**Kick-off: cargo quadcopter for slung loads**

Our customers are operators who supply mountain huts, terraced orchards and mast sites that no vehicle reaches. They drive to the foot of the slope with a two-person crew, fly short shuttles all day, and repair the aircraft themselves. They want a battery quadcopter that carries its cargo on a sling. We plan 500 a year.

**Targets**
- Payload 40 kg, hung under the middle and free to swing fore-and-aft and sideways. It attaches by the operators' own hooks or karabiners, of up to 12 mm stock.
- Mass ready to fly, without load: 51.9 kg. Operating permits are written for 91.9 kg at take-off.
- Hover with 40 kg: 12 minutes, with a fifth of the charge left.
- Hover without load: 36 minutes, drawing no more than 6 kW.
- Stowed with its propellers on, it stands within 1,050 x 1,050 mm and 900 mm high, so that it fits in a van beside the chargers.
- Stowing, setting up and changing batteries need no tools.
- It works outdoors in dust and light rain. No wiring may be exposed where it can snag on branches or the sling.
- A damaged motor, motor controller or propeller is changed in the field, each without disturbing the others.

**Batteries**

Operators already own packs and chargers, so the packs are fixed:
- 68.4 V, 30 Ah, 13.7 kg each; they may be run in parallel.
- Body 266 x 117 mm, lid 274 x 123 mm, 309 mm high overall.
- A groove 46 mm wide and 4 mm deep runs up each narrow side and ends at a stop 250 mm above the case's underside.
- The blade connector and a sprung buckle are in a nose that overhangs one broad side of the lid. The pack goes in from above.

How many packs to carry, the layout, materials, processes and suppliers are open.

The designer's answer:

**What 40 kg asks of four rotors**

I add up the parts as I go, and they come to about 56.7 kg with batteries, not 51.9. I size everything for that: 96.7 kg at take-off, or 949 N, which is 237 N a rotor.

Hover time settles the propeller and the number of packs. A 48-inch propeller lifts 230 N at 2,200 rpm with 11.8 N m. At 237 N that is 2.84 kW a shaft, or 12.6 kW in all if motor and controller together reach 90%. Two packs hold 4.1 kWh, and 80% of that lasts 15.6 minutes.

- One pack saves 13.7 kg and brings the power down to 10.1 kW, but 80% of its charge lasts only 9.8 minutes.
- A 36-inch propeller would shorten the arms, but its power rises by 48/36 to 16.8 kW, and two packs then last 11.7 minutes, or barely 12 with the mass that shorter arms save.

So there are two packs in parallel and 48-inch propellers. The rotors stand 1,450 mm apart, which leaves about 230 mm between neighbouring discs. Two turn each way, so that their torques cancel.

**Motors without gears**

At 3,000 rpm a rotor gives 390 N for 20 N m. Four give 1,560 N, 1.6 times the loaded weight. A direct-drive outer-rotor motor with a 111 x 22 mm stator gives 12 N m continuously and 24 N m at peak, so no reducer is needed. The rear rotors carry slightly more, about 241 N each, and need 12.4 N m.

The stator, magnets and 150 A controller are bought. The shaft runs in two 6903 bearings, preloaded by a wave washer. A flanged retainer and an M6 screw clamp the inner rings and keep the bell from lifting off.

Blades are bought as matched pairs in carbon-filled nylon. Each pulls about 4.9 kN at full speed, so its 12 mm pivot is held in double shear, between a milled 7075 hub and a 4.76 mm top plate.

**Arms that pass each other when folded**

With fixed arms the motors alone span about 1.57 m, so the arms must fold. If all four folded flat along the sides, the front and rear tubes would lie on the same line. I roll each hinge 21° about its arm, so that front arms fold back and up and rear arms forward and down. After 135° the tubes of one side cross beside the frame's middle, about 170 mm apart in height, and each snaps into a rubber-lined clip. The blades fold back along the arms.

At full thrust the hinge carries 390 N x 0.631 m = 246 N m. An over-centre latch across a 55 mm joint would take 4.5 kN on one hook. Instead, the fixed half runs on as a half-round tongue, the moving sleeve lies down in it, and a threaded collar closes over both. A 15° cone takes up the play. The collar runs back 54 mm in 4.5 turns, clear of the tongue, and spring leaves click to keep it shut.

The fixed half is 7075-T6. Its spigot, 48 mm outside and 34 inside, sees 390 x 673 / 8,120 = 32 MPa. The arm is a bought carbon tube, 50 x 47 mm; where it leaves the sleeve it sees 390 x 563 / 2,690 = 82 MPa.

**A frame built round two packs**

The packs hang between two side rails, with their connector noses facing each other. One bridge between them then carries the distribution board and, on its deck, both sockets. The load bar hangs in saddles screwed under bridge and rails. Nylon guides run in the packs' grooves and carry their stops. The sockets have more play than the guides, so the contacts don't carry the packs.

A one-piece carbon frame would be lighter, but one cracked corner would scrap it, and these crews repair their own aircraft. I use 38 x 64 mm extruded 6061 rails, with walls of 2 mm and thick lands only where screws go. Milled corner blocks hold the arms. Laser-cut top plates and bent trays tie the ends together.

At full thrust each arm, less its own weight, puts about 354 N x 571 mm / 67 mm = 3 kN into top plate and tray. M4 screws in clearance holes would slip, so 6 mm spring pins carry the shear. If one pin took it all, it would bear 3,000 / (6 x 2.28) = 219 MPa on the tray.

**The sling point**

The load hangs from a 12 mm spool between two stainless cheeks, 417 mm above the ground, with 30 mm of room over it for a hook. The cheeks bolt to a 19 mm tube across the frame. With 200 N at each of its two bolts, the tube bends at 200 x 136 / 520 = 52 MPa.

**Processes at 500 a year**

- Rails, bridge, saddles, hinge halves and motor clamps come from extrusions, so that machining is left to fits and holes.
- Plates, trays and straps are laser-cut, and bent where needed; they need no tooling.
- Covers, guides, clips and collar halves are injection moulded, with draft and even walls. Guides and clips come four to an aircraft and collar halves eight, which keeps their moulds busy.
- Controller cases are die-cast with their fins.
- Shafts, carriers and bell tops are turned; shafts are hardened and ground.
- Each skid is one bent 25.4 x 2 mm tube with both its legs.

**Leads inside the arms**

Each arm has two 10 mm² leads and a signal lead, which run inside rail, corner block, hinge and tube. The power leads cross the hinge 20 mm from its pin and the signal lead 27 mm, so folding draws up to 27 x 2.36 = 64 mm out of a loose coil in the tube. The controller sits just inboard of the motor. The arm's leads plug into it, and the three motor leads end in M6 terminals under a sealed hood. From there to the stator a lip on the hood covers them from above and a bent guard from each side, all 1.5 mm clear of the turning bell. The camera's lead runs up to the nose in a channel on the camera's bracket.

**Building and mending it**

The rails, blocks and plates are pinned before their screws are tightened. Then come board, harness and deck, landing gear, hinges and arms. Each motor is built on its clamp, with the retaining screw driven up through the clamp, and slides on the tube whole. Covers, propellers and packs go on last. In the field a propeller comes off by four screws. The controller parts from the motor at its terminals and from the arm at its plug; the lead guards come off first, by two screws each. The position lamp has a plug of its own behind the end cap, and its lead has 60 mm of slack, so that the cap can be drawn out and unplugged.

**Check against the brief**

- *40 kg payload:* the lift is met at 1.6 times the weight. Continuous motor rating is missed by 3% at the rear; about 37 kg keeps all four within 12 N m in still air. Motor temperature over a full flight is to be tested. The stator must be rated for at least 12.4 N m continuously, and for more with every kilogram the aircraft gains; it may add weight itself.
- *51.9 kg ready to fly:* missed, at about 56.7 kg. Take-off mass is 96.7 kg against 91.9, so the permits need the higher figure or the load must be cut to 35.2 kg. Any weight that stators, hinges and tubes gain raises the one or lowers the other. Which does the buyer want?
- *12 minutes loaded:* met by calculation at 15.6 minutes; to be flown.
- *36 minutes empty at 6 kW:* to be tested. At 90% efficiency it draws about 5.7 kW, and 0.6 h takes 3.4 of 4.1 kWh. The time has slack, but at 85% the power would just miss 6 kW, as it would at 90% with just over 2 kg more aircraft. Efficiency must be measured before release, and weight that the changes below add must be saved elsewhere if it brings the power above 6 kW.
- *Stowed size:* met, at about 940 x 850 x 820 mm with blades folded.
- *Existing packs, and 12 mm hooks:* met. The guides are 45.3 mm wide in 46 mm grooves, the 266 mm bodies have 274 mm between the rails, and a hook has 30 mm over the spool and 19 mm between the cheeks.
- *Free swing:* met only to about 25° each way; beyond that the sling touches the packs or the skids. How different hooks rock on the spool is to be tested. Longer cheeks must bring the spool below the packs, which clears them and lets the sling swing further before it meets a skid; whether cheeks and tube then stand its sideways pull has to be worked out.
- *No tools for stowing or batteries:* met; collars, clips and buckles work by hand.
- *Dust and light rain:* to be tested. Covers, deck and terminals are sealed. The motors stay open for cooling and rely on varnished windings. The rear top plate leaves a gap of about 22 x 11 mm over the hollow of each rear corner block, and must reach further forward to close it.
- *Enclosed wiring:* met in the frame and in open arms; when an arm is folded, its leads lie bare across the hinge. That part is missed until a flexible sleeve covers them there and still lets them slide. Without the guards and the hood's lip the short motor leads would show between hood and stator, and without its channel the camera's lead would show for a few centimetres under the nose.
- *Separate field repair:* met for the propeller and the motor. The position lamp's lead runs from the controller's plug through the motor clamp to the end cap, and would tie motor and controller together without its plug at the lamp. The controller has to slide inboard from under the bell's edge, which is to be tested.
- *500 a year:* not shown yet. The processes suit 2,000 guides, 2,000 clips and 4,000 collar halves a year, but machining hours and suppliers' capacity have to be worked out.

Weak spots to cure or test before release:
- The hinge tongue is an open half ring with a 2.2 mm wall. I estimate 215 MPa in loaded hover and 378 MPa at full thrust, so it needs a load and fatigue test before release. The wall must double to 4.4 mm, which roughly halves both stresses but makes hinge and collar bigger and heavier.
- An arm with its motor rings at an estimated 23 to 29 Hz, which includes rotor speed in empty hover. Bells and propellers are therefore balanced separately. A chipped blade undoes that, so tube and hinge must be worked out together, to ring clear of every hover speed from empty to fully loaded; they may be heavier.
- Blade strength and flutter are calculated only, and need a spin test.

Not yet in the model that follows:
- Holding up release: stator, cheeks, tongue, arm tube, rear top plate and the sleeve for the leads at the hinge.

design.py (build123d, millimetres) builds the pieces and their assembly, and ends with product, the parts list, where each made piece names the folder of its shop programs. Its other words: bodies: what moves as one, the first standing still; joins: how the copies of a body hold; joints: a tree, each at 0 in the pose drawn; stops: copies that meet at the end of a range; cables: drawn only; order: each copy with the way it comes from, and how far; show: about six seconds of the product at work; carries: the load of its use; yearly: how many are made in a year; spec: the ratings, loads, sizes and flows of such a product; drives: what moves each axis; tools: tool points with their payload; balances: it walks, flies, swims or balances. Part 1 of 5:

FILE: design.py
"""Cargo quadcopter for a 40 kg slung load: four folding arms, two drop-in batteries, nose toward -y."""

import math
from collections import namedtuple
from functools import cache

from build123d import *


# Stock sheet
FOIL, SHEET, PLATE, SLAB, QUARTER_INCH = 1.52, 2.28, 3.04, 4.76, 6.35

# Skeleton
ARM_Z = 511  # arm axes and the middle of the frame, above the floor
ROTOR_R = 1025
ARM_YAWS = {"front left": -45, "front right": -135, "rear right": 135, "rear left": 45}
HINGE_TILT = 21  # the hinge is rolled about the arm, so that front arms fold upward and rear arms downward
FOLD = 135
PROP_YAW = 88

# Centre frame: rails and cross members are extrusions of one outline
BEAM_W, BEAM_H = 38, 64
BEAM_WALL, BEAM_DECK, BEAM_LAND, BEAM_WAIST = 2, 5, 6, 16  # walls, with thick lands for threads
CROSS_DECK, CROSS_LAND_W = 2.5, 12  # the cross members have a land only under their line of screws
RAIL_X, RAIL_END = 156, 286
RAIL_IN, RAIL_OUT = RAIL_X - BEAM_W / 2, RAIL_X + BEAM_W / 2
FRAME_TOP, FRAME_LOW = ARM_Z + BEAM_H / 2, ARM_Z - BEAM_H / 2
SCREW_X = 154  # line of the screws in the rails' top and bottom
CROSS_YS = (-186, 226)
CROSS_SCREW_XS = (-122, -58, 58, 122)
TOP_SCREW_YS, TRAY_SCREW_YS = (198, 274), (215, 274)
# At full thrust 3 kN crosses each end of the frame in its top plate and tray. Spring pins carry that in shear, at 220 MPa in the tray if the screws hold nothing
FRAME_PIN_D, FRAME_PIN_L, FRAME_PIN_PROUD = 6, 10, 1.5  # ISO 8752
RAIL_PIN_Y, CROSS_PIN_X, BLOCK_PIN_AT = 252, 90, (312, 16)  # through both plates, into each rail, cross member and corner block
TOP_PLATE_FROM = (160, 182)  # where the front and rear top plates begin on the rails
TRAY_FROM = 200
PORT_D, PORT_BORE, PORT_FLANGE = 25, 19, 30  # cable ways in the rails, each with a grommet
ARM_PORT_Y, BAY_PORT_YS, BRIDGE_PORT_Y = 192, (-245, 265), 20  # into the corner blocks, nose and tail, and bridge
SMALL_PORT_D, SMALL_PORT_BORE, SMALL_PORT_FLANGE, GROMMET_LIP = 12, 8, 16, 2
PLUG_HOLE_D, PLUG_HEAD_D, DRAIN_D, DRAIN_X = 16, 20, 3, 110  # blanking plugs, and the bridge's drains

# Corner blocks; "r" runs outward along an arm, from the middle of the aircraft
BLOCK_FROM, BLOCK_FOOT, BLOCK_WALL = 153, 13, 4
BLOCK_FACE, BLOCK_SIDES = 325, (-35, 61)
BLOCK_WEB, BLOCK_CELL, BLOCK_CABLE_D = 290, (296, 319, 29, 44), 38  # solid round the arm's seat, with one cell beside it
BLOCK_SCREW_Z = 22
BLOCK_FOOT_PINS = ((182, BLOCK_SCREW_Z), (262, -BLOCK_SCREW_Z))  # two pins in the rail locate each block, and take the arm's pitching moment
BLOCK_TAPS = ((317, -26), (317, 50))  # tapped for the plates: r, across
ROOT_D, ROOT_END, ROOT_SCREW_R, ROOT_GAP = 66, 352, 338, 0.5  # the boss that holds the arm is part of the block
SPIGOT_D, SPIGOT_FROM, SPIGOT_BORE, SPIGOT_FILLET = 48, 296, 34, 2
FIT, PRESS = 0.05, 0.02  # play of a slip fit, off the shaft; interference of a press fit
LEAD_IN = 0.5

# Arm hinge
PIN_R, PIN_Y, PIN_D = 394, 30, 8
PIN_HEAD_D, PIN_HEAD_H, PIN_KEY, PIN_KEY_DEPTH, PIN_THREAD, PIN_RELIEF = 13, 4, 4, 3, 8, 1.5  # the nut holds the pin on the ears, and its shoulder keeps the fork open
BASE_D, BASE_SCREW_R = 64, 362
LINER_D, LINER_FROM, LINER_END, MOUTH_R = 42, 357, 379, 3  # an acetal ring and a rounded mouth carry the leads across the hinge
EAR_FROM, EAR_TO, EAR_Y, EAR_IN, EAR_OUT = 368, 404, (8, 40), 27.6, 36
TONGUE_D, TONGUE_BORE, TONGUE_END = 59.6, 55.2, 462
TONGUE_ROOT_R, RUN_OUT_R = 6, 2.5  # the tongue's edges and its back blend into the fork, where the arm bends it most
CONE_DROP, CONE_ANGLE = 1.2, 15  # the collar wedges tongue and sleeve together on this cone
THREAD_D, THREAD_FROM, THREAD_TO, THREAD_LEAD = 63.6, 412, 438.1, 12  # two starts, 60 degree trapezoid, blunt at its beginning
GROOVE_FLOOR = 1.8
FORK_FLOOR, FORK_R, FORK_LEAD_IN = 378, 5, 1
TRUSS_DEPTH = 2.5
TRUSS = (((382, 21), (388, 23.5), (382, 30)), ((385, 11), (400, 11), (400, 22)), ((377, 12), (388, 19), (377, 19)))
SLEEVE_D, SLEEVE_FROM, SLEEVE_LIP = 55, 384, 44
HEEL_FOOT, HEEL_TOP = 398, 14  # the heel's relief, which clears the tongue's bore as the arm begins to fold
SLEEVE_BLEND = 8  # between the milled back and the knuckle's faces
KNUCKLE_R, KNUCKLE_HALF, KNUCKLE_END, KNUCKLE_SLOT_HALF, KNUCKLE_SLOT_DEPTH = 10, 26.5, 405, 17.5, 2
BUSH_D, BUSH_L, BUSH_FLANGE_D, BUSH_FLANGE_T = 10, 9.5, 15, 1  # steel-backed bush 8 x 10 x 9.5
DOWEL_RS, DOWEL_D, DOWEL_L = (418, 432), 3, 6  # through the walls of sleeve and tube only, and shut in by the collar
COLLAR_D, COLLAR_BORE, COLLAR_FROM, COLLAR_SHOULDER, COLLAR_END = 71, 64, 410, 460.5, 484
COLLAR_NECK_D, COLLAR_NECK_BORE, COLLAR_GUIDE, COLLAR_MOUTH = 58, 50.3, 60, 64.6  # its guide and its thread's crests run on the tongue and on the sleeve's land
COLLAR_SCREWS = ((416, 39.5), (453, 39.5), (477, 33))
COLLAR_LUG_R, COLLAR_LUG_T, COLLAR_BOSS_H = 4.2, 5, 12
COLLAR_TURNS = 4.5
DETENT_R, DETENT_W, DETENT_T, DETENT_BEND_R, DETENT_PRESS = 446, 8, 0.3, 1.2, 0.2  # a leaf in each of the collar's seams; its feet slide, and it presses with 20 N at 830 MPa
DETENT_KNEE, DETENT_HALF, DETENT_BACK = (31, 2.5), 8.5, 32.2
FLUTES, FLUTE_PITCH, FLUTE_D, FLUTE_DEPTH, FLUTE_L = 9, 10, 4.763, 0.5, 12  # on sleeve and tongue alike, so that both leaves click on either start of the thread
DRAG_RING_R, DRAG_CORD, DRAG_SQUEEZE, DRAG_GROOVE_W = 471, 2, 0.3, 2.6  # O-ring 50 x 2, which keeps the loose collar from sliding
TUBE_D, TUBE_BORE, TUBE_FROM, TUBE_PAST = 50, 47, 402, 38  # carbon tube 50 x 47

# Arm clips, drawn with x out from the rail and y up from the arm axis
CLIP_Y, CLIP_T, CLIP_WEB, CLIP_RIM, CLIP_RIB = 133, 20, 3, 2.2, 2
CLIP_FOOT_T, CLIP_FOOT_W, CLIP_SCREW_Y, CLIP_SCREW_Z = 4, 39, 15.5, 24
CLIP_JAW, CLIP_REACH, CLIP_SEAT_D = 39.5, 18, 60
CLIP_SPINE_Y, CLIP_CROSS_RIBS, CLIP_CROSS_ANGLE, CLIP_SPOKES = -14, (32, 66, 100, 134), 118, (110, 155)  # spine at the foot; along it; round the seat
CLIP_MOUTH_TILT, LINER_TILT = 14, 17  # the arm comes in along this slope
LINER_THROAT, LINER_MOUTH, LINER_FLARE = 51.5, 50, 16

# Motor pod: x along the arm from the rotor axis, z up from the tube's axis
CLAMP_D, CLAMP_BORE, CLAMP_FROM, CLAMP_TO = 60, 50.1, -46, 55
CLAMP_TOP, CLAMP_TOP_W, CLAMP_SLIT = 35, 56, 2
CLAMP_LUG_W, CLAMP_LUG_Z, CLAMP_LUG_TO = 16, -40, 36
CLAMP_FOOT_W, CLAMP_FOOT_T, CLAMP_FOOT_FROM = 40, 3, -30
CLAMP_SLOT_XS, CLAMP_SLOT_W, CLAMP_SLOT_L = (-18, 32), 9, 46
CLAMP_NICK_XS, CLAMP_NICK_Z, CLAMP_NICK_L, CLAMP_NICK_W, CLAMP_NICK_DEPTH = (-20, 27), 31.5, 10, 3, 1.5
CLAMP_ARCH, CLAMP_ARCH_H = (-17, 18), 1.5
CLAMP_ACCESS_D = 11  # the rotor's retaining screw and its driver go straight up through the clamp
PINCH_XS, PINCH_Z = (-40, -9, 22), -34.5
KEY_XS, CAP_SCREW_X = (-2, 16), 47
CARRIER_SCREW = 18  # four M5 on a square
CARRIER_PILOT_D, CARRIER_PILOT_H = 36, 2
CARRIER_FLANGE_D, CARRIER_FLANGE_TOP, CARRIER_NECK_D, CARRIER_HUB_D = 88, 41, 76, 36
CARRIER_WELL_D, CARRIER_VENT_W, CARRIER_VENT_H = 14, 12, 3
BEARING_BORE, BEARING_D, BEARING_W, BEARING_RING = 17, 30, 7, 21.2  # 6903, sealed, clearance C4
BEARING_ZS, BEARING_LAND_D = (42, 70), 27
SEAT_PRESS, SEAT_RELIEF = 0.025, 0.1  # the lower seat stays tight to 90 C
CIRCLIP_T, CIRCLIP_GROOVE_D, CIRCLIP_GROOVE_W = 1.2, 31.4, 1.3  # DIN 472 30 x 1.2, under the lower bearing
CIRCLIP_BACK, CIRCLIP_LUG, CIRCLIP_GAP, CIRCLIP_HOLE = 3, 4.8, 5.5, 2
CREEP_CORD, CREEP_GROOVE_D, CREEP_GROOVE_W = 1, 31.7, 1.5  # O-ring 30 x 1, which keeps the sliding ring from creeping round
WAVE_D, WAVE_BORE, WAVE_T, WAVE_H, WAVE_LAND_D = 29.6, 24.7, 0.4, 1.5, 24.5  # preloads the bearings with 45 N
STATOR_KEY_D, STATOR_KEY_L, STATOR_KEY_ANGLE = 4, 12, 22.5
STATOR_D, STATOR_BORE, STATOR_Z, STATOR_H, COIL_END, TEETH = 111, 70, 49, 22, 4, 36
MAGNET_BORE, MAGNETS = 112, 42
BELL_D, BELL_BORE, RING_Z, RING_TOP, RING_LIP = 119, 116, 45, 78, 3
BELL_EDGE, BELL_TOP, BELL_CROWN_D, BELL_WALL, BELL_SPIGOT, BELL_RIM_BORE, BELL_PRESS = 86, 92, 60, 4, 5.5, 112, 0.06
BELL_PINS, BELL_PIN_D, BELL_PIN_L, BELL_PIN_Z = 6, 2, 4, 75.3
BELL_LEDGE_D, BELL_LEDGE_H = 100, 2.2  # balancing putty is set against this step inside the bell
BELL_SCREW_X = 14.5  # two screws keep the bell on its shaft when the propeller is off
VENTS, VENT_D, VENT_REACH, VENT_Z, VENT_H = 18, 14, 5.2, 79, 4
SHAFT_COLLAR_D, SHAFT_FLANGE_D, SHAFT_FLANGE_T, SHAFT_PILOT_D, SHAFT_TOP = 20.5, 40, 6, 12, 96
RETAINER_T, RETAINER_PILOT = 3, 1.2  # its pilot sits in the lower bearing; its screw carries no torque, and is set to 6 N m with threadlocker
RETAINER_GAP = 0.7  # the shaft ends short of the pilot, so that the retainer always clamps the inner rings
HUB_L, HUB_W, HUB_TOP, HUB_STOP_TOP, HUB_SCREW, HUB_SEAT = 104, 34, 99.5, 108, 10, 98
PIVOT_X, PIVOT_D, PIVOT_WASHER_D, PIVOT_WASHER_T = 36, 12, 30, 1
PIVOT_SEAT, PIVOT_HEAD_D, PIVOT_KEY, PIVOT_KEY_DEPTH, PIVOT_THREAD = 3.5, 16, 5, 4, 14  # hub and plate carry the pivot in double shear
SHIM_D, SHIM_T = 18, 1  # DIN 988
DISC_D, DISC_T, DISC_FREE, DISC_FITTED = 25, 0.7, 1.6, 1.15  # DIN 2093 C 25, which presses the blade with 515 N
BLADE_SWING = 100
ROOT_W, ROOT_T, ROOT_FLAT = 38, 12, 18.6
BLADE_BUSH_D, BLADE_BUSH_BORE = 18, PIVOT_D + 0.02  # brass, moulded into the root
BLADE_Z = HUB_TOP + PIVOT_WASHER_T + ROOT_T / 2
SHIM_Z = BLADE_Z + ROOT_T / 2
HUB_PLATE_Z = SHIM_Z + SHIM_T + DISC_FITTED
SHANK_HALF, SHANK_T, SHANK_END, SHANK_L = 16.8, 11.6, 22, 70  # the shank leaves the root at its full section, and runs out into the aerofoil
# Blade, 48 inch: from the pivot, leading edge, trailing edge, height of the leading edge, pitch angle, thickness, camber
BLADE_ROWS = [*[(x, SHANK_HALF, -SHANK_HALF, 0, 0, SHANK_T, 0) for x in (0, SHANK_END, 32)], (46, 17.5, -20.5, 1.5, 7, 11.6, 0.5), (62, 20, -28, 4.5, 17, 11.5, 1.5),
              (85, 25, -41, 9, 24, 11.3, 2.8), (115, 28, -46, 12.5, 24, 11, 3.5), (160, 29, -45, 14, 21, 10.3, 3.5), (220, 28, -42, 14.5, 17.5, 9.2, 3.3),
              (290, 27, -38, 15, 14.5, 7.9, 3), (360, 25, -34, 15.5, 12.5, 6.6, 2.7), (430, 23, -30, 16, 11, 5.3, 2.4), (490, 20, -27, 16.5, 10, 4.2, 2),
              (530, 15, -26, 16.5, 9.5, 3.3, 1.6), (555, 7, -26, 16, 9, 2.7, 1.2), (573, -4, -26, 15, 9, 2, 0.8)]
BLADE_EDGE = 0.9  # trailing edge
# Control points of a section: along the chord, thickness, camber. The thickness lies well forward, which keeps the blade from twisting under its lift
FOIL_FORM = ((0, 0, 0), (0, 0.7, 0), (0.1, 1.45, 0.9), (0.3, 1.1, 1.5), (0.5, 0.35, 1.1), (0.75, 0.15, 0.5), (1, 0, 0))
SHANK_FORM = ((0, 0, 0), (0, 0.9, 0), (0.06, 1.2, 0.9), (0.5, 0.85, 1.5), (0.94, 1.2, 1.1), (0.99, 0.85, 0.5), (1, 0, 0))
CAP_D, CAP_CROWN_D, CAP_H, CAP_WALL, CAP_SKIRT, CAP_RIBS = 56, 36, 12, 2.5, 16, 8
CAP_TAB_W, CAP_TAB_L, CAP_TAB_H, LAMP_D = 16, 39, 9, 20
LAMP_BACK, LAMP_PLUG = CAP_H - 14, (10, 6, 10)  # the lamp's lead has 60 of slack, so that the cap can be drawn out and unplugged
ESC_FROM, ESC_TO, ESC_W, ESC_H, ESC_WALL = -196, -96, 54, 28, 2.5
ESC_Z = TUBE_D / 2 + SHEET
ESC_EAR_XS, ESC_EAR_Y, ESC_EAR_R, ESC_EAR_H = (-162, -106), 34, 5, 7
FIN_H, FIN_T, FIN_PITCH, FIN_ROWS, FIN_W, FIN_YS, FIN_BEVEL = 7, 3, 7, 10, 10.5, (-19.5, -6.5, 6.5, 19.5), 6
ESC_PAD, HOOD_PAD, HOOD_TO = (-122, -101), (-92, -68), -63  # raised lands ahead of the fins, on the case and on the terminal hood
HOOD_SCREW, HOOD_SEAT, HOOD_WELL_D = (-75, 23), 26, 6.4  # the screws stand outside the seal
HOOD_BOSS_L, HOOD_BOSS_W, HOOD_STOP_W, HOOD_RIB = 9, 3.4, 4.6, 2.2  # the bosses seat on stops; ribs part the phases
TERMINAL_X, TERMINAL_H, TERMINAL_NECK = -86.3, 4, 34  # the controller's terminal block is the hood's floor
TERMINAL_POST_D, TERMINAL_POST_H, TERMINAL_CHEEK = 11, 13, 4  # three M6 posts; two cheeks run on to the motor clamp
LUG_W, LUG_T, LUG_REACH, LUG_BARREL, LUG_D, LUG_BORE = 11, 1.2, 20, 10, 8.2, 5.8  # DIN 46234 6-16: 85 A, for 62 A rms in loaded hover
PHASE_WASHER_D, PHASE_WASHER_T = 12.2, 1.2  # conical, NF E 25-511 Z M6, screwed flat
ESC_PORT_X, ESC_PORT_L, ESC_PORT_W, ARM_PLUG_SIZE = -172, 34, 24, (22, 17, 11)  # leads from the tube, and their plug
PHASE_YS, PHASE_D = (-15, 0, 15), 8
PHASE_H = TERMINAL_POST_H + LUG_T - LUG_D / 2  # the leads' axes, above the controller's floor
PHASE_SEAL_T, PHASE_SEAL_WEB, PHASE_SEAL_SQUEEZE = 3, 2.5, 0.5  # round the leads
RIM_SEAL_T, RIM_SEAL_SQUEEZE = 1.5, 0.3  # under the hood's rim and ribs
PORT_SLEEVE_WALL, PORT_SLEEVE_LOW = 1.5, 19
BELL_GAP, HOOD_LIP_T = 1.5, 2  # the hood's lip and the lead guards stand clear of the turning bell
LEAD_GUARD_SCREW, LEAD_GUARD_EDGE = (4, 4), 19.8  # from the guard's middle, and up from the controller's floor; inner edge, beside the leads
STRAP_L, STRAP_WINDOW, STRAP_GAP = 68, 36, 0.6

# Landing gear: a bent tube on each side
SKID_D, SKID_WALL, SKID_X, SKID_Z, SKID_HALF = 25.4, 2, 241, 23, 254
SKID_BEND_R, SKID_BEND, SKID_LEAN, LEG_L = 60, 111, 10.5, 392
ELBOW_D = 46
PAD_Y, PAD_L, PAD_D, PAD_FOOT = 211, 22, 34, 20
SOCKET_D, SOCKET_WALL, SOCKET_L, SOCKET_BOLT = 31.75, 3, 46, 14
FLANGE_YS, FLANGE_XS = (130, 190), (144, 165)
CROSSBAR_AT, CROSSBAR_D, CROSSBAR_WALL = 198, 19.05, 1.6  # along the leg, from the elbow
LEG_CLAMP_D, LEG_CLAMP_L, LEG_CLAMP_EYE, LEG_EAR_T = 31, 25, 26, 3.5
BAR_END_D, BAR_END_TONGUE, BAR_END_NOSE, BAR_END_NECK, BAR_END_L, BAR_END_DEPTH = 24, 6, 7, 10, 34, 20

# Batteries, with y toward the connector nose
BAY_Y, BATTERY_OFFSET = 21, 120.5
PACK_W, PACK_T, PACK_LOW, PACK_TOP = 266, 117, 312, 578
PACK_GROOVE_W, PACK_GROOVE, PACK_REST = 46, 4, 562
PACK_MOUTH_W, PACK_MOUTH_L = 66, 25  # the grooves flare at the pack's foot
PACK_RIBS, PACK_RIB_PITCH, PACK_FLUTE_W, PACK_FLUTE = 11, 21, 9, 2
PACK_SEAMS, PACK_SEAM = (PACK_LOW + 9, PACK_TOP - 23), 1.2  # base cap and top frame
LID_PANEL = ((42, 599), (28, 613))  # a sunk panel in each end of the lid
LID_W, LID_T, LID_EDGE, LID_DECK, LID_TOP = 274, 123, 597, 604, 618
LID_NOSE, LID_NOSE_W, LID_NOSE_LOW = 111, 124, 590
PLUG_FROM, PLUG_TO, PLUG_W = 73, 116, 112
PLUG_Y, PLUG_TOP, PLUG_STUD_X, PLUG_SCREWS = 90, 600, 26, (47, 12)
PLUG_PLAY, PLUG_LEAD_IN = 0.8, 2.5  # more than the guides allow, so that they alone hold the pack; the contacts float
BUCKLE_W, BUCKLE_T, BUCKLE_LOW, BUCKLE_BARB = 36, 2.5, 574, 1
BUCKLE_PIVOT, BUCKLE_SWING = (108, 595), 6
GUIDE_T, GUIDE_WALL, GUIDE_SCREW_XS, GUIDE_BOSS_D = 4, 3, (145, 165), 10
GUIDE_DROP, GUIDE_PLAY, GUIDE_FACE_PLAY, GUIDE_RAMP, GUIDE_RAMP_Y = 105, 0.35, 0.3, 12, 6  # the tongue reaches below the pack's centre of mass
GUIDE_RIB_YS, GUIDE_RIB, GUIDE_RIB_L = (-15, -6, 6, 15), 2.8, 60

# Bridge between the batteries, and the load bar under it
BRIDGE_W, BRIDGE_FLOOR, BRIDGE_LIP = 104, 4, 11
DECK_W, DECK_WING, DECK_SCREW_Y, DECK_SCREW_X, WING_SCREW_XS = 118, 152, 46, 95, (144, 165)
PDB_L, PDB_W, PDB_T, PDB_HOLES = 180, 76, 2, (84, 32)
PDB_ARM, PDB_ARM_PITCH, PDB_LUG_Z, PDB_AUX = (68, 17), 16, 10, (46, 29)  # two M6 terminals for each arm, and the regulator's two feeds
PRESS_ROWS, PRESS_PITCH, PRESS_HOLE_D = 5, 2.54, 1.5  # each terminal stands on a full square of press-fit pins
VOLTS, PEAK_AMPS = 68.4, 120  # 18 cells; each motor, at full thrust
STANDOFF_H, POST_H, POST_STUD = 10, 25, 10  # brass posts carry the packs' current down to the board
LAND_BUSH_D, LAND_FLANGE_D, LAND_FLANGE_T, LAND_PROUD = 14.5, 19, 3, 0.5  # soldered bushes, so that no laminate lies in a screw's grip
CONE_WASHER_D, CONE_WASHER_T = 14, 1.5  # DIN 6796 M6, screwed flat
SADDLE_L, SADDLE_W, SADDLE_T, SADDLE_SCREW_Y, SADDLE_SCREW_X = 56, 93, 3, 38, 127
LOAD_BAR_D, LOAD_BAR_WALL, LOAD_BAR_Z, SADDLE_D = 19.05, 3, 463, 28
BAR_BOLT_FIT, SADDLE_CORNER = 5.1, 9.5  # a fitted M5 through each saddle, on flats, keeps the bar from turning and sliding
CHEEK_BOLT_X, CHEEK_NOSE_R, LOAD_PIN_Z, SPOOL_D = 18, 9, 417, 12  # 30 of room over the spool, for a 12 mm hook or karabiner

# Covers: y runs outward from the middle for both
COVER_W, COVER_WALL, COVER_DRAFT, COVER_EDGE_R = 177, 2.5, 1, 7
NOSE_FROM, NOSE_END, TAIL_FROM, TAIL_END = 176, 400, 238, 392
CHIN_L, CHIN_FLAT, CHIN_ANGLE = 65, 66.5, 17
GASKET, GASKET_SQUEEZE, GASKET_W = 2.2, 0.8, 3.5  # foam 3 high, squeezed by 27%
CLINCH_D, CLINCH_STANDOFF = 4.2, 10  # self-clinching M3 nuts and standoffs
NOSE_PLAN = ((COVER_W, 312, 60), (128, NOSE_END, 30))
TAIL_PLAN = ((COVER_W, TAIL_END, 58),)
# Nose roof: y, height at the side, at the hump's foot and at its crown
NOSE_ROWS = [(170, 579, 617, 645), (255, 577, 609, 644.5), (284, 575, 602.5, 644), (318, 568, 588, 634.5), (345, 555, 571, 619.5), (405, 526, 539, 585)]
HUMP_FOOT_X, HUMP_TOP_X = 63, 47
DIMPLE_R, DIMPLE_DEPTH, DIMPLE_BACK, DIMPLE_XS = 6, 0.8, 15, ((74, 164), (164,))  # ball-ended, along the inner edge of each roof
TAIL_TOP, TAIL_KNEE, TAIL_DROP = 598, 318, 18
RECESS_W, RECESS_NOSE_W, RECESS_L, RECESS_BEVEL = 152, 90, 52, 8
BLANK_LAP = 7
TAB_W, TAB_L, TAB_T = 22, 8, 6
LATCH_W, LATCH_TOP, LATCH_R, LATCH_T, LATCH_FOOT, LATCH_BEVEL = 90, 574, 20, 3, 22, 4
LATCH_SCREW_X, LATCH_SCREW_BACK, LATCH_PEG_X, LATCH_PEG_Z, LATCH_PEG_D = 21, 14, 25, 550, 4

# Aerials, camera and electronics
AERIAL_AT, AERIAL_D, AERIAL_TOP = (197, 196), 24, 620
MAST_STEPS = ((36, 14), (30, 34))  # diameter, height above the top plate
WHIP_D, WHIP_END = 5, 339
CAMERA_Y, CAMERA_Z, CAMERA_W, CAMERA_H, CAMERA_T, CAMERA_LAMP_X, LENS_D = -338, 430, 100, 32, 30, 34, 17
BRACKET_W, BRACKET_L, BRACKET_SCREW_X, BRACKET_SCREW_Y = 30, 30, 8, 20
CHANNEL_HALF, CHANNEL_DEPTH, CHANNEL_TAB, CHANNEL_SCREW_Z = 4.5, 19.5, (-25, -5), -15  # round the camera's lead; heights are from the bracket's top
PILOT_Y, PILOT_SIZE, PILOT_SCREWS = -270, (46, 73, 19), (18, 30)  # flight controller
DAMPER_D, DAMPER_H, DAMPER_AT = 15, 15, (36, 30)  # 135 g on four balls of 0.4 N/mm: 17 Hz, under half the rotors' 37
DAMPER_NECK, DAMPER_FLANGE, DAMPER_WALL = 7, 11, 1.2
RADIO_AT, RADIO_SIZE, RADIO_SCREW_Y = (82, -295), (48, 64, 18), 24
REGULATOR_Y, REGULATOR_SIZE, REGULATOR_HOLES = 288, (90, 82, 1.6), (40, 30)
REGULATOR_INS, REGULATOR_OUTS = ((-37, 17), (-37, -13)), ((31, 28), (31, 3), (31, -22))  # 68 V in, twice; 12 V out, then 5 V twice

# Screws: pitch, clearance hole. Those without a lock nut are set with thread lock, which is not drawn
PITCH = {3: 0.5, 4: 0.7, 5: 0.8, 6: 1, 8: 1.25}
CLEAR = {3: 3.4, 4: 4.5, 5: 5.5, 6: 6.6, 8: 9}
SINKS = {4: 9, 6: 13.5}  # ISO 10642
KEY_PLAY = 0.05


# ---------------------------------------------------------------- helpers

LOW = (Align.CENTER, Align.CENTER, Align.MIN)
HIGH = (Align.CENTER, Align.CENTER, Align.MAX)
UP, DOWN = (0, 0, 1), (0, 0, -1)
BOTH = (-1, 1)
Drilling = namedtuple("Drilling", "at along d depth tap blind", defaults=(False, False))


def sin(angle):
    return math.sin(math.radians(angle))


def cos(angle):
    return math.cos(math.radians(angle))


def tan(angle):
    return math.tan(math.radians(angle))


def square(x, y):
    """The four corners (±x, ±y)."""
    return [(i * x, j * y) for i in BOTH for j in BOTH]


def mirrored(half):
    """An outline from its +x half."""
    return [*half, *[(-p[0], *p[1:]) for p in reversed(half)]]


def outline(corners):
    """A face through corners (x, y) or (x, y, radius), looking up."""
    points, runs = [Vector(c[0], c[1]) for c in corners], []
    for k, (p, corner) in enumerate(zip(points, corners)):
        a, b = (points[k - 1] - p).normalized(), (points[(k + 1) % len(points)] - p).normalized()
        r, half = corner[2] if len(corner) > 2 else 0, a.get_angle(b) / 2
        runs.append((p + a * (r / tan(half)), p + (a + b).normalized() * (r / sin(half) - r), p + b * (r / tan(half))) if r else (p,))
    edges = []
    for run, following in zip(runs, runs[1:] + runs[:1]):
        edges += [Edge.make_three_point_arc(*run)] if len(run) > 1 else []
        edges += [Edge.make_line(run[-1], following[0])] if (run[-1] - following[0]).length > 1e-6 else []
    face = Face(Wire(edges))
    return face if face.normal_at().Z > 0 else -face


def inset(corners, by):
    """The corners of an outline moved inward, with their radii."""
    points, moved = [Vector(c[0], c[1]) for c in corners], []
    sense = math.copysign(1, sum(a.cross(b).Z for a, b in zip(points, points[1:] + points[:1])))
    for k, (p, corner) in enumerate(zip(points, corners)):
        a, b = (p - points[k - 1]).normalized(), (points[(k + 1) % len(points)] - p).normalized()
        q = p + Vector(-(a + b).Y, (a + b).X) * (sense * by / (1 + a.dot(b)))
        r = corner[2] if len(corner) > 2 else 0
        moved.append((q.X, q.Y, r and max(r - by * math.copysign(1, a.cross(b).Z * sense), 0.3)))
    return moved


def rectangle(x0, x1, y0, y1, r=0):
    return [(x0, y0, r), (x1, y0, r), (x1, y1, r), (x0, y1, r)]


def prism(corners, z0, z1, draft=0, plane=Plane.XY):
    """An outline at z0 carried to z1, narrowing by the draft."""
    if not draft:
        return Solid.extrude(plane.offset(z0) * outline(corners), plane.z_dir * (z1 - z0))
    far = inset(corners, abs(z1 - z0) * tan(draft))
    return Solid.make_loft([plane.offset(z) * outline(c).outer_wire() for c, z in ((corners, z0), (far, z1))], ruled=True)


def turned(profile, axis=Axis.Z):
    """A solid of revolution from corners (radius, place along the axis)."""
    plane = Plane.XZ if axis.direction.Z else Plane(origin=(0, 0, 0), x_dir=(0, 1, 0), z_dir=(0, 0, -1))
    return Solid.revolve(plane * outline(profile), 360, axis)


def ring(outer, inner, z0, z1, edge=0):
    """The profile of a plain ring, with its edges broken."""
    a, b = outer / 2, inner / 2
    if not edge:
        return [(b, z0), (a, z0), (a, z1), (b, z1)]
    return [(b, z0 + edge), (b + edge, z0), (a - edge, z0), (a, z0 + edge), (a, z1 - edge), (a - edge, z1), (b + edge, z1), (b, z1 - edge)]


def skin(sections):
    """A smooth solid through sections across x; each is a closed chain of Bezier curves, given by their control points."""
    def handle(k, toward):
        a, b = sections[max(k - 1, 0)], sections[min(k + 1, len(sections) - 1)]
        reach = (sections[toward][0][0].X - sections[k][0][0].X) / 3 / (b[0][0].X - a[0][0].X)
        return [[p + (v - u) * reach for p, u, v in zip(*runs)] for runs in zip(sections[k], a, b)]

    faces = [Face(Wire([Edge.make_bezier(*run) for run in end])) for end in (sections[0], sections[-1])]
    for k in range(len(sections) - 1):
        faces += [Face.make_bezier_surface(list(grid)) for grid in zip(sections[k], handle(k, k + 1), handle(k + 1, k), sections[k + 1])]
    solid = Solid(Shell(faces))
    return solid if solid.volume > 0 else -solid


def hexagon(flats, z0, z1):
    return prism([(flats / 2 / cos(30) * cos(60 * k), flats / 2 / cos(30) * sin(60 * k)) for k in range(6)], z0, z1)


def rod(at, along, d, length):
    return Solid.make_cylinder(d / 2, length, Plane(origin=at, z_dir=along))


def taper(at, along, d, length, draft=1):
    return Solid.make_cone(d / 2, d / 2 - length * tan(draft), length, Plane(origin=at, z_dir=along))


def countersink(at, along, d):
    return Solid.make_cone(d / 2, 0, d / 2, Plane(origin=at, z_dir=along))


def drill(holes):
    """Cuts holes in the part being built. Threads are at their major diameter; a blind one has its tap drill three pitches deeper, and a plain blind hole its drill's point."""
    tools = [rod(Vector(h.at) - Vector(h.along) * 0.5, h.along, h.d, h.depth + 0.5) for h in holes]
    add(tools, mode=Mode.SUBTRACT)
    if tips := [rod(h.at, h.along, h.d - PITCH[h.d], h.depth + 3 * PITCH[h.d]) for h in holes if h.tap and h.blind]:
        add(tips, mode=Mode.SUBTRACT)
    if points := [standing(Vector(h.at) + Vector(h.along) * h.depth, h.along) * Solid.make_cone(h.d / 2, 0, 0.3 * h.d) for h in holes if h.blind and not h.tap]:
        add(points, mode=Mode.SUBTRACT)


def radial(x, angles, outer, d, depth, tap=False):
    """Holes toward the x axis, at angles from +y."""
    return [Drilling((x, outer / 2 * cos(a), outer / 2 * sin(a)), (0, -cos(a), -sin(a)), d, depth, tap) for a in angles]


def standing(at, up=UP):
    """The place of a screw, nut or pin whose own z points along up."""
    return Location(Plane(origin=at, z_dir=up))


def heads(holes, grip=0):
    """Places of the screws that go into holes, through grip of other material."""
    return [standing(Vector(h.at) - Vector(h.along) * grip, -Vector(h.along)) for h in holes]


def corner(r, across=0):
    """A point beside the arm that points along +x +y."""
    return ((r - across) * cos(45), (r + across) * cos(45))


def plate(corners, t, holes=(), windows=()):
    """A flat sheet piece on z = 0; holes are (x, y, d)."""
    with BuildPart() as part:
        with BuildSketch():
            add(outline(corners))
            for x, y, d in holes:
                with Locations((x, y)):
                    Circle(d / 2, mode=Mode.SUBTRACT)
            for window in windows:
                add(outline(window), mode=Mode.SUBTRACT)
        extrude(amount=t)
    return part.part


# ---------------------------------------------------------------- centre frame

BATTERY_YS = (BAY_Y - BATTERY_OFFSET, BAY_Y + BATTERY_OFFSET)
TAB_YS = (-(NOSE_FROM - TAB_L), TAIL_FROM - TAB_L)
BLOCK_SCREW_YS = (BLOCK_FROM + BLOCK_FOOT / 2, RAIL_END - BLOCK_FOOT / 2)
FLANGE_SCREWS = [(FLANGE_XS[0], FLANGE_YS[0]), (FLANGE_XS[1], FLANGE_YS[0]), (FLANGE_XS[0], FLANGE_YS[1])]
GUIDE_SCREWS = [(x, 0) for x in GUIDE_SCREW_XS]
BEAM_OUTLINE = rectangle(-BEAM_W / 2, BEAM_W / 2, -BEAM_H / 2, BEAM_H / 2, 1)
BEAM_VOID = [(x, j * z, 1) for j in BOTH for x, z in [(BEAM_WALL - BEAM_W / 2, BEAM_H / 2 - BEAM_DECK), (BEAM_W / 2 - BEAM_LAND, BEAM_H / 2 - BEAM_DECK),
             (BEAM_W / 2 - BEAM_LAND, BEAM_WAIST + 0.8), (BEAM_W / 2 - BEAM_WALL, BEAM_WAIST)][::-j]]
CROSS_VOID = mirrored([(x, j * (BEAM_H / 2 - deck), 1) for j in BOTH for x, deck in [(CROSS_LAND_W / 2, BEAM_DECK), (CROSS_LAND_W / 2 + 2, CROSS_DECK), (BEAM_W / 2 - BEAM_WALL, CROSS_DECK)][::-j]])


def beam_taps(points, side):
    """M4 threads through a beam's top (side 1) or bottom."""
    return [Drilling((x, y, side * BEAM_H / 2), (0, 0, -side), 4, BEAM_DECK + 2, True) for x, y in points]


def beam_pin_holes(points):
    """For spring pins, through a beam's top and bottom."""
    return [Drilling((x, y, side * BEAM_H / 2), (0, 0, -side), FRAME_PIN_D, BEAM_DECK + 2) for x, y in points for side in BOTH]


def foot_pin_holes(hand):
    return [Drilling((hand * BEAM_W / 2, j * y, hand * j * z), (-hand, 0, 0), FRAME_PIN_D, BEAM_LAND + 2) for j in BOTH for y, z in BLOCK_FOOT_PINS]


def rail_ports(hand):
    inner = (*BAY_PORT_YS, *[BAY_Y + j * BRIDGE_PORT_Y for j in BOTH])
    return [Drilling((i * BEAM_W / 2, y, 0), (-i, 0, 0), PORT_D, BEAM_WALL + 1) for i, ys in ((hand, (-ARM_PORT_Y, ARM_PORT_Y)), (-hand, inner)) for y in ys]


def rail_holes(hand):
    top = [(SCREW_X, y) for y in (*[j * y for y in TOP_SCREW_YS for j in BOTH], *TAB_YS)] + [(x, BAY_Y + j * DECK_SCREW_Y) for x in WING_SCREW_XS for j in BOTH]
    top += [(x, middle + y) for middle in BATTERY_YS for x, y in GUIDE_SCREWS]
    low = [(SCREW_X, y) for y in (*[j * y for y in TRAY_SCREW_YS for j in BOTH], BAY_Y - SADDLE_SCREW_Y, BAY_Y + SADDLE_SCREW_Y)]
    low += [(x, j * y) for j in BOTH for x, y in FLANGE_SCREWS]
    side = [p for y in BLOCK_SCREW_YS for p in square(y, BLOCK_SCREW_Z)] + [(j * CLIP_Y + y, z) for j in BOTH for y, z in square(CLIP_SCREW_Y, CLIP_SCREW_Z)]
    return [*beam_taps([(hand * (x - RAIL_X), y) for x, y in top], 1), *beam_taps([(hand * (x - RAIL_X), y) for x, y in low], -1),
            *[Drilling((hand * BEAM_W / 2, y, z), (-hand, 0, 0), 4, BEAM_LAND + 2, True) for y, z in side], *rail_ports(hand),
            *beam_pin_holes([(hand * (SCREW_X - RAIL_X), j * RAIL_PIN_Y) for j in BOTH]), *foot_pin_holes(hand)]


def rail_void(hand):
    return [(hand * x, z, r) for x, z, r in BEAM_VOID]


def beam_section(void):
    with BuildSketch() as sketch:
        add(outline(BEAM_OUTLINE))
        add(outline(void), mode=Mode.SUBTRACT)
    return Plane.XZ * sketch.face()


def beam(length, holes, void):
    with BuildPart() as part:
        extrude(beam_section(void), length / 2, both=True)
        drill(holes)
    return part.part


def make_left_rail():
    return beam(2 * RAIL_END, rail_holes(1), rail_void(1))


def make_right_rail():
    return beam(2 * RAIL_END, rail_holes(-1), rail_void(-1))


CROSS_HOLES = [*[h for side in BOTH for h in beam_taps([(0, x) for x in CROSS_SCREW_XS], side)], *beam_pin_holes([(0, i * CROSS_PIN_X) for i in BOTH])]


def make_cross_member():
    return beam(2 * RAIL_IN, CROSS_HOLES, CROSS_VOID)


BLOCK_X = RAIL_OUT + BLOCK_WALL
BLOCK_BODY = [(BLOCK_X, BLOCK_FROM + BLOCK_FOOT), corner(BLOCK_FACE, BLOCK_SIDES[0]), corner(BLOCK_FACE, BLOCK_SIDES[1]), (BLOCK_X, RAIL_END - BLOCK_FOOT)]
BLOCK_OUTLINE = [(RAIL_OUT, BLOCK_FROM, 0.5), (BLOCK_X, BLOCK_FROM, 1), *[(*p, 1) for p in BLOCK_BODY], (BLOCK_X, RAIL_END, 1), (RAIL_OUT, RAIL_END, 0.5)]
BLOCK_VOIDS = [[(BLOCK_X, BLOCK_BODY[0][1] + 4.5, 2), (*corner(BLOCK_WEB, -19.5), 2), (BLOCK_X, BLOCK_WEB / cos(45) - BLOCK_X, 2)],
               [(*corner(r, across), round_) for r, across, round_ in rectangle(*BLOCK_CELL, 3)]]
BLOCK_FOOT_HOLES = [Drilling((BLOCK_X, y, j * BLOCK_SCREW_Z), (-1, 0, 0), CLEAR[4], BLOCK_WALL + 1) for y in BLOCK_SCREW_YS for j in BOTH]
BLOCK_HOLES = [*BLOCK_FOOT_HOLES, Drilling((RAIL_OUT, ARM_PORT_Y, 0), (1, 0, 0), PORT_FLANGE + 1, BLOCK_WALL + 0.5),
               *[Drilling((*corner(*p), j * BEAM_H / 2), (0, 0, -j), 4, 10, True, True) for p in BLOCK_TAPS for j in BOTH],
               *[Drilling((*corner(*BLOCK_PIN_AT), j * BEAM_H / 2), (0, 0, -j), FRAME_PIN_D, FRAME_PIN_L - SHEET, blind=True) for j in BOTH],
               *[Drilling((RAIL_OUT, y, z), (1, 0, 0), FRAME_PIN_D, FRAME_PIN_L / 2 + 1, blind=True) for y, z in BLOCK_FOOT_PINS]]
ROOT_ANGLES, ROOT_SCREW_FIT = (0, 90, 180, 270), 4.2
ROOT_SEATS = ((SPIGOT_D + 2 * SPIGOT_FILLET + 0.5, SPIGOT_FILLET + 0.2), (SPIGOT_D, ROOT_END - SPIGOT_FROM + 1), (BLOCK_CABLE_D, ROOT_END - BLOCK_WEB + 0.5))  # diameter, depth


def block_section():
    with BuildSketch() as sketch:
        add(outline(BLOCK_OUTLINE))
        add([outline(void) for void in BLOCK_VOIDS], mode=Mode.SUBTRACT)
    return sketch.face()


def root_holes(roll):
    """Through the boss; they set the hinge's tilt."""
    turn = Plane(Rot(0, 0, 45))
    return [h._replace(at=turn.from_local_coords(h.at), along=turn.from_local_coords(h.along)) for h in radial(ROOT_SCREW_R, [a + roll for a in ROOT_ANGLES], ROOT_D, ROOT_SCREW_FIT, 10)]


def corner_block(roll):
    """Drawn at the rear left corner, and turned over for the others."""
    mouth, inward = (*corner(ROOT_END), 0), (-1, -1, 0)
    with BuildPart() as part:
        extrude(block_section(), BEAM_H / 2, both=True)
        add(rod(mouth, inward, ROOT_D, ROOT_END - BLOCK_FACE))
        add([prism([corner(*p[:2]) for p in rectangle(BLOCK_WEB, BLOCK_FACE + ROOT_GAP, -ROOT_D, ROOT_D)], j * BEAM_H / 2, j * ROOT_D) for j in BOTH], mode=Mode.SUBTRACT)
        add([rod(mouth, inward, d, depth) for d, depth in ROOT_SEATS], mode=Mode.SUBTRACT)
        drill(BLOCK_HOLES + root_holes(roll))
    return part.part


def make_corner_block():
    return corner_block(HINGE_TILT)


def make_right_corner_block():
    return corner_block(-HINGE_TILT)


def plate_screws(end, rail_ys):
    """Screws of a top plate or tray into rails, corner blocks and cross member; end 0 is the nose. y runs outward."""
    pairs = [(SCREW_X, y) for y in rail_ys] + [corner(*p) for p in BLOCK_TAPS]
    return [(i * x, y) for x, y in pairs for i in BOTH] + [(x, abs(CROSS_YS[end])) for x in CROSS_SCREW_XS]


def plate_pins(end):
    """Pins of a top plate or tray: into the rails, the corner blocks and the cross member."""
    return [(i * x, y) for x, y in ((SCREW_X, RAIL_PIN_Y), corner(*BLOCK_PIN_AT), (CROSS_PIN_X, abs(CROSS_YS[end]))) for i in BOTH]


def plate_pin_holes(end, top, thick):
    return [Drilling((x, y, top), DOWN, FRAME_PIN_D, thick + 1) for x, y in plate_pins(end)]


def top_plate_shape(end):
    cross, start = abs(CROSS_YS[end]), TOP_PLATE_FROM[end]
    heel = [(BLOCK_X, start, 2)] if start < BLOCK_BODY[0][1] else []
    half = [(RAIL_IN, cross - BEAM_W / 2, 2), (RAIL_IN, start, 2), *heel, *([(*BLOCK_BODY[0], 2)] if heel else [(BLOCK_X + (start - BLOCK_BODY[0][1]) * 1.95, start, 2)]),
            (*BLOCK_BODY[1], 2), (*BLOCK_BODY[2], 2), (*BLOCK_BODY[3], 2), (BLOCK_X, RAIL_END, 2), (RAIL_IN, RAIL_END, 2), (RAIL_IN, cross + BEAM_W / 2, 6)]
    holes = [(x, y, CLEAR[4]) for x, y in plate_screws(end, (*TOP_SCREW_YS, abs(TAB_YS[end])))]
    return mirrored(half), holes + [(i * AERIAL_AT[0], AERIAL_AT[1], (12.5, PLUG_HOLE_D)[end]) for i in BOTH]


def top_plate(end):
    corners, holes = top_plate_shape(end)
    with BuildPart() as part:
        add(plate(corners, PLATE, holes))
        drill(plate_pin_holes(end, PLATE, PLATE))
    return part.part


def make_front_top_plate():
    return top_plate(0)


def make_rear_top_plate():
    return top_plate(1)


COVER_ENDS, COVER_FROMS, COVER_PLANS = (NOSE_END, TAIL_END), (NOSE_FROM, TAIL_FROM), (NOSE_PLAN, TAIL_PLAN)
CHIN_R = SHEET
# Where a cover's drafted end face meets the underside of its tray: past the knee, and above the floor
LATCH_RUN = (CHIN_L + (SHEET / cos(CHIN_ANGLE) - 2) * tan(COVER_DRAFT)) / (1 + tan(CHIN_ANGLE) * tan(COVER_DRAFT))
LATCH_LOW = FRAME_LOW + LATCH_RUN * tan(CHIN_ANGLE) - SHEET / cos(CHIN_ANGLE)
DAMPERS = [(x, PILOT_Y + y) for x, y in square(*DAMPER_AT)]
RADIO_SCREWS = [(i * RADIO_AT[0], RADIO_AT[1] + j * RADIO_SCREW_Y) for i, j in square(1, 1)]
BRACKET_SCREWS = [(i * BRACKET_SCREW_X, CAMERA_Y + BRACKET_SCREW_Y) for i in BOTH]

REGULATOR_POSTS = [(x, REGULATOR_Y + y) for x, y in square(*REGULATOR_HOLES)]
CAMERA_PORT = (33, CAMERA_Y - CAMERA_T / 2)


def chin(end):
    """The plane of a tray's top face where it rises toward the end; z = 0 is the flat top, y runs outward."""
    return Plane(origin=(0, COVER_ENDS[end] - CHIN_L, 0), x_dir=(1, 0, 0), z_dir=(0, -sin(CHIN_ANGLE), cos(CHIN_ANGLE)))


def tray_shape(end):
    """A tray's outline and holes as they lie flat, measured along its top face."""
    cross, grow = abs(CROSS_YS[end]), CHIN_FLAT - CHIN_L
    half = [(RAIL_IN, cross - BEAM_W / 2, 2), (RAIL_IN, TRAY_FROM, 2), (BLOCK_X, TRAY_FROM, 2), (*BLOCK_BODY[0], 1), *[(*p, 2) for p in BLOCK_BODY[1:3]], (COVER_W, BLOCK_BODY[3][1], 2),
            *[(x, y + grow * (y == COVER_ENDS[end]), r) for x, y, r in COVER_PLANS[end]]]
    holes = [(x, y, CLEAR[4]) for x, y in plate_screws(end, TRAY_SCREW_YS)]
    if not end:
        holes += [(x, -y, DAMPER_NECK) for x, y in DAMPERS] + [(x, -y, CLEAR[3]) for x, y in RADIO_SCREWS + BRACKET_SCREWS]
        holes += [(i * AERIAL_AT[0], AERIAL_AT[1], CLEAR[6]) for i in BOTH] + [(-CAMERA_PORT[0], -CAMERA_PORT[1], SMALL_PORT_D)]
    return mirrored(half), holes


def clinch_holes(end):
    """For the latch plate's two nuts, from inside, and for the regulator's standoffs, from below."""
    along = LATCH_RUN * cos(CHIN_ANGLE) + (LATCH_LOW - FRAME_LOW) * sin(CHIN_ANGLE) - LATCH_SCREW_BACK
    latch = [Drilling(chin(end).from_local_coords((i * LATCH_SCREW_X, along, 0)), -chin(end).z_dir, CLINCH_D, SHEET + 1) for i in BOTH]
    return latch + [Drilling((x, y, -SHEET), UP, CLINCH_D, SHEET + 1) for x, y in REGULATOR_POSTS if end]


def tray(end):
    corners, holes = tray_shape(end)
    flat, knee = Pos(0, 0, -SHEET) * plate(corners, SHEET, holes), COVER_ENDS[end] - CHIN_L
    lead = CHIN_R * tan(CHIN_ANGLE / 2)
    with BuildPart() as part:
        add(split(flat, Plane.XZ.offset(lead - knee), mode=Mode.PRIVATE))
        extent = part.faces().sort_by(Axis.Y)[-1]
        revolve(extent, Axis((0, knee - lead, CHIN_R), (1, 0, 0)), CHIN_ANGLE)
        add(chin(end).location * Pos(0, -knee) * split(flat, Plane.XZ.offset(-lead - knee), Keep.BOTTOM, mode=Mode.PRIVATE))
        drill(clinch_holes(end) + plate_pin_holes(end, 0, SHEET))
    return part.part


def make_nose_tray():
    return tray(0)


def make_tail_tray():
    return tray(1)


PLUG_MIDDLE = BATTERY_OFFSET - (PLUG_FROM + PLUG_TO) / 2
POSTS = square(PLUG_STUD_X, PLUG_MIDDLE)
BRIDGE_HALF = [(BRIDGE_W / 2 - BEAM_WALL, BRIDGE_FLOOR, 2), (BRIDGE_W / 2 - BEAM_WALL, BEAM_H - BEAM_DECK, 0.5), (BRIDGE_W / 2 - BRIDGE_LIP, BEAM_H - BEAM_DECK, 1),
               (BRIDGE_W / 2 - BRIDGE_LIP, BEAM_H, 0.5), (BRIDGE_W / 2 - GASKET_W, BEAM_H), (BRIDGE_W / 2 - GASKET_W, BEAM_H - GASKET), (BRIDGE_W / 2, BEAM_H - GASKET), (BRIDGE_W / 2, 0, 1)]
BRIDGE_HOLES = [*[Drilling((x, y, BEAM_H), DOWN, 4, BEAM_DECK + 2, True) for x, y in square(DECK_SCREW_X, DECK_SCREW_Y)],
                *[Drilling((x, y, 0), UP, 4, BRIDGE_FLOOR + 2, True) for x, y in square(SADDLE_SCREW_X, SADDLE_SCREW_Y)],
                *[Drilling((x, y, 0), UP, 3, BRIDGE_FLOOR + 2, True) for x, y in square(*PDB_HOLES)],
                *[Drilling((i * DRAIN_X, 0, 0), UP, DRAIN_D, BRIDGE_FLOOR + 1) for i in BOTH],
                *[Drilling((x, y, 0), UP, PLUG_HOLE_D, BRIDGE_FLOOR + 1) for x, y in POSTS]]  # the posts' screws are reached from below


# Its ends are bedded on the rails in sealant, which is not drawn
def make_bridge():
    with BuildPart() as part:
        with BuildSketch(Plane.YZ):
            add(outline(mirrored(BRIDGE_HALF)))
        extrude(amount=RAIL_IN, both=True)
        drill(BRIDGE_HOLES)
    return part.part


def make_deck_gasket():
    """Lies in the rebate along the bridge's lip."""
    with BuildPart() as part:
        Box(2 * RAIL_IN, GASKET_W, GASKET + GASKET_SQUEEZE, align=LOW)
    return part.part


DECK_SCREWS = [p for x in (*WING_SCREW_XS, DECK_SCREW_X) for p in square(x, DECK_SCREW_Y)]
DECK_OUTLINE = mirrored([(RAIL_IN, -DECK_W / 2, 2), (RAIL_IN, -DECK_WING / 2, 2), (RAIL_OUT, -DECK_WING / 2, 2), (RAIL_OUT, DECK_WING / 2, 2), (RAIL_IN, DECK_WING / 2, 2), (RAIL_IN, DECK_W / 2, 2)])
DECK_HOLES = [*[(x, y, CLEAR[4]) for x, y in DECK_SCREWS], *[(x, j * PLUG_MIDDLE + y, CLEAR[3]) for j in BOTH for x, y in square(*PLUG_SCREWS)]]
DECK_WINDOWS = [rectangle(-38, 38, j * PLUG_MIDDLE - 11, j * PLUG_MIDDLE + 11, 8) for j in BOTH]


def make_deck():
    return plate(DECK_OUTLINE, SHEET, DECK_HOLES, DECK_WINDOWS)


GUIDE_FACE, GUIDE_HALF, GUIDE_H = PACK_W / 2 - PACK_GROOVE + GUIDE_FACE_PLAY, PACK_GROOVE_W / 2 - GUIDE_PLAY, PACK_REST - FRAME_TOP
GUIDE_BACK = [(GUIDE_FACE + GUIDE_T - 1, -GUIDE_DROP), (GUIDE_FACE + GUIDE_T, 0), (GUIDE_FACE + GUIDE_T, GUIDE_H)]
GUIDE_SIDE = [*GUIDE_BACK, (GUIDE_FACE + GUIDE_T - 0.8, GUIDE_H), (GUIDE_FACE, GUIDE_H - GUIDE_RAMP), (GUIDE_FACE, -GUIDE_DROP)]
GUIDE_FRONT = mirrored([(GUIDE_HALF, -GUIDE_DROP, 3), (GUIDE_HALF, GUIDE_H - GUIDE_RAMP), (GUIDE_HALF - GUIDE_RAMP_Y, GUIDE_H)])
GUIDE_BOX = rectangle(GUIDE_FACE + GUIDE_T - 0.4, RAIL_OUT, -GUIDE_HALF - 1, GUIDE_HALF + 1, 1)


def guide_ribs():
    """They hang from the roof of the box, and bear on the rail's side."""
    roof = GUIDE_H - GUIDE_WALL + 0.5
    behind = prism(rectangle(GUIDE_FACE + GUIDE_T - 1.2, RAIL_OUT, -GUIDE_HALF, GUIDE_HALF), roof, -GUIDE_DROP)
    return [prism(rectangle(GUIDE_FACE, RAIL_IN + 0.1, y - GUIDE_RIB / 2, y + GUIDE_RIB / 2), roof, -GUIDE_RIB_L, 0.55) & behind for y in GUIDE_RIB_YS]


def guide_room():
    """The hollow under the box, round its two bosses and the rib that ties them."""
    with BuildPart() as part:
        add(prism(rectangle(GUIDE_FACE + GUIDE_T, RAIL_OUT - GUIDE_WALL, GUIDE_WALL - GUIDE_HALF - 1, GUIDE_HALF + 1 - GUIDE_WALL), 0, GUIDE_H - GUIDE_WALL, 1))
        add([taper((x, y, GUIDE_H), DOWN, GUIDE_BOSS_D + 0.5, GUIDE_H, 0.6) for x, y in GUIDE_SCREWS], mode=Mode.SUBTRACT)
        add([prism(rectangle(GUIDE_FACE, RAIL_OUT, -GUIDE_WALL / 2, GUIDE_WALL / 2), GUIDE_H, 0, 0.6), *guide_ribs()], mode=Mode.SUBTRACT)
    return part.part.solids()


def make_battery_guide():
    """A box on the rail, which carries the pack's limit block. Its tongue runs in the pack's side groove, with a ramp each way at the top."""
    with BuildPart() as part:
        add(prism(GUIDE_FRONT, GUIDE_FACE + GUIDE_T, GUIDE_FACE, 1, Plane.YZ))
        add(prism(GUIDE_SIDE, -GUIDE_DROP, GUIDE_DROP, plane=Plane.XZ), mode=Mode.INTERSECT)
        add(prism(GUIDE_BOX, 0, GUIDE_H, 1) & prism(rectangle(GUIDE_FACE + GUIDE_T, RAIL_OUT + 1, -GUIDE_DROP, GUIDE_DROP), 0, GUIDE_H))
        add(guide_ribs())
        add([*guide_room(), *[taper((x, y, GUIDE_H), DOWN, CLEAR[4] + 0.3, GUIDE_H, 0.55) for x, y in GUIDE_SCREWS]], mode=Mode.SUBTRACT)
    return part.part


SADDLE_SCREWS = [(x, j * SADDLE_SCREW_Y) for x in (SADDLE_SCREW_X, SCREW_X) for j in BOTH]
SADDLE_BOLT = Drilling((SCREW_X, -SADDLE_D / 2, LOAD_BAR_Z - FRAME_LOW), (0, 1, 0), BAR_BOLT_FIT, SADDLE_D + 1)
SADDLE_HOLES = [*[Drilling((x, y, -SADDLE_T), UP, CLEAR[4], SADDLE_T + 1) for x, y in SADDLE_SCREWS], SADDLE_BOLT]


def saddle_section():
    with BuildSketch() as sketch:
        add(outline(mirrored([(SADDLE_W / 2, 0, 0.5), (SADDLE_W / 2, -SADDLE_T, 1), (22, -SADDLE_T, 0.5), (22, -2 * SADDLE_T, 1), (SADDLE_D / 2, -2 * SADDLE_T, 2),
                              (SADDLE_D / 2, LOAD_BAR_Z - FRAME_LOW - SADDLE_D / 2, SADDLE_CORNER)])))
        with Locations((0, LOAD_BAR_Z - FRAME_LOW)):
            Circle(LOAD_BAR_D / 2 + 0.15, mode=Mode.SUBTRACT)
    return sketch.face()


def make_saddle():
    with BuildPart() as part:
        extrude(Plane.YZ.offset(RAIL_OUT - SADDLE_L) * saddle_section(), SADDLE_L, dir=(1, 0, 0))
        drill(SADDLE_HOLES)
    return part.part


LOAD_BAR_HOLES = [Drilling((i * x, -LOAD_BAR_D / 2, 0), (0, 1, 0), d, LOAD_BAR_D + 1) for x, d in ((CHEEK_BOLT_X, CLEAR[5]), (SCREW_X, BAR_BOLT_FIT)) for i in BOTH]


def make_load_bar():
    with BuildPart() as part:
        add(turned(ring(LOAD_BAR_D, LOAD_BAR_D - 2 * LOAD_BAR_WALL, -RAIL_OUT, RAIL_OUT), Axis.X))
        drill(LOAD_BAR_HOLES)
    return part.part


CHEEK_OUTLINE = mirrored([(CHEEK_BOLT_X + 10, 9, 6), (CHEEK_BOLT_X + 10, -10, 6), (CHEEK_NOSE_R, -26, 15), (CHEEK_NOSE_R, LOAD_PIN_Z - LOAD_BAR_Z - CHEEK_NOSE_R, CHEEK_NOSE_R - 0.5)])
CHEEK_HOLES = [*[(i * CHEEK_BOLT_X, 0, CLEAR[5]) for i in BOTH], (0, LOAD_PIN_Z - LOAD_BAR_Z, CLEAR[8])]


def make_hanger_cheek():
    """Its nose passes inside a hook or ring, so that the load swings fore and aft as well."""
    return plate(CHEEK_OUTLINE, PLATE, CHEEK_HOLES)


SPOOL_PROFILE = ring(SPOOL_D, 8.4, 0, LOAD_BAR_D, LEAD_IN)


def make_load_spool():
    with BuildPart() as part:
        add(turned(SPOOL_PROFILE))
    return part.part


# ---------------------------------------------------------------- covers; y runs outward, z is the height above the floor

COVER_SEAT = FRAME_TOP + PLATE
SKY = 660


def cover_plan(end):
    return mirrored([(COVER_W, COVER_FROMS[end], 0), *COVER_PLANS[end]])


def under_edge(end, lift):
    """All that lies under a cover's edge: the step over the rails, the tray and its chin, raised by lift."""
    knee, far = COVER_ENDS[end] - CHIN_L, COVER_ENDS[end] + 80
    edge = [(100, COVER_SEAT), (RAIL_END, COVER_SEAT), (RAIL_END + 1.5, FRAME_LOW), (knee, FRAME_LOW), (far, FRAME_LOW + (far - knee) * tan(CHIN_ANGLE)), (far, 380), (100, 380)]
    return prism(inset(edge, -lift), -260, 260, plane=Plane.YZ)
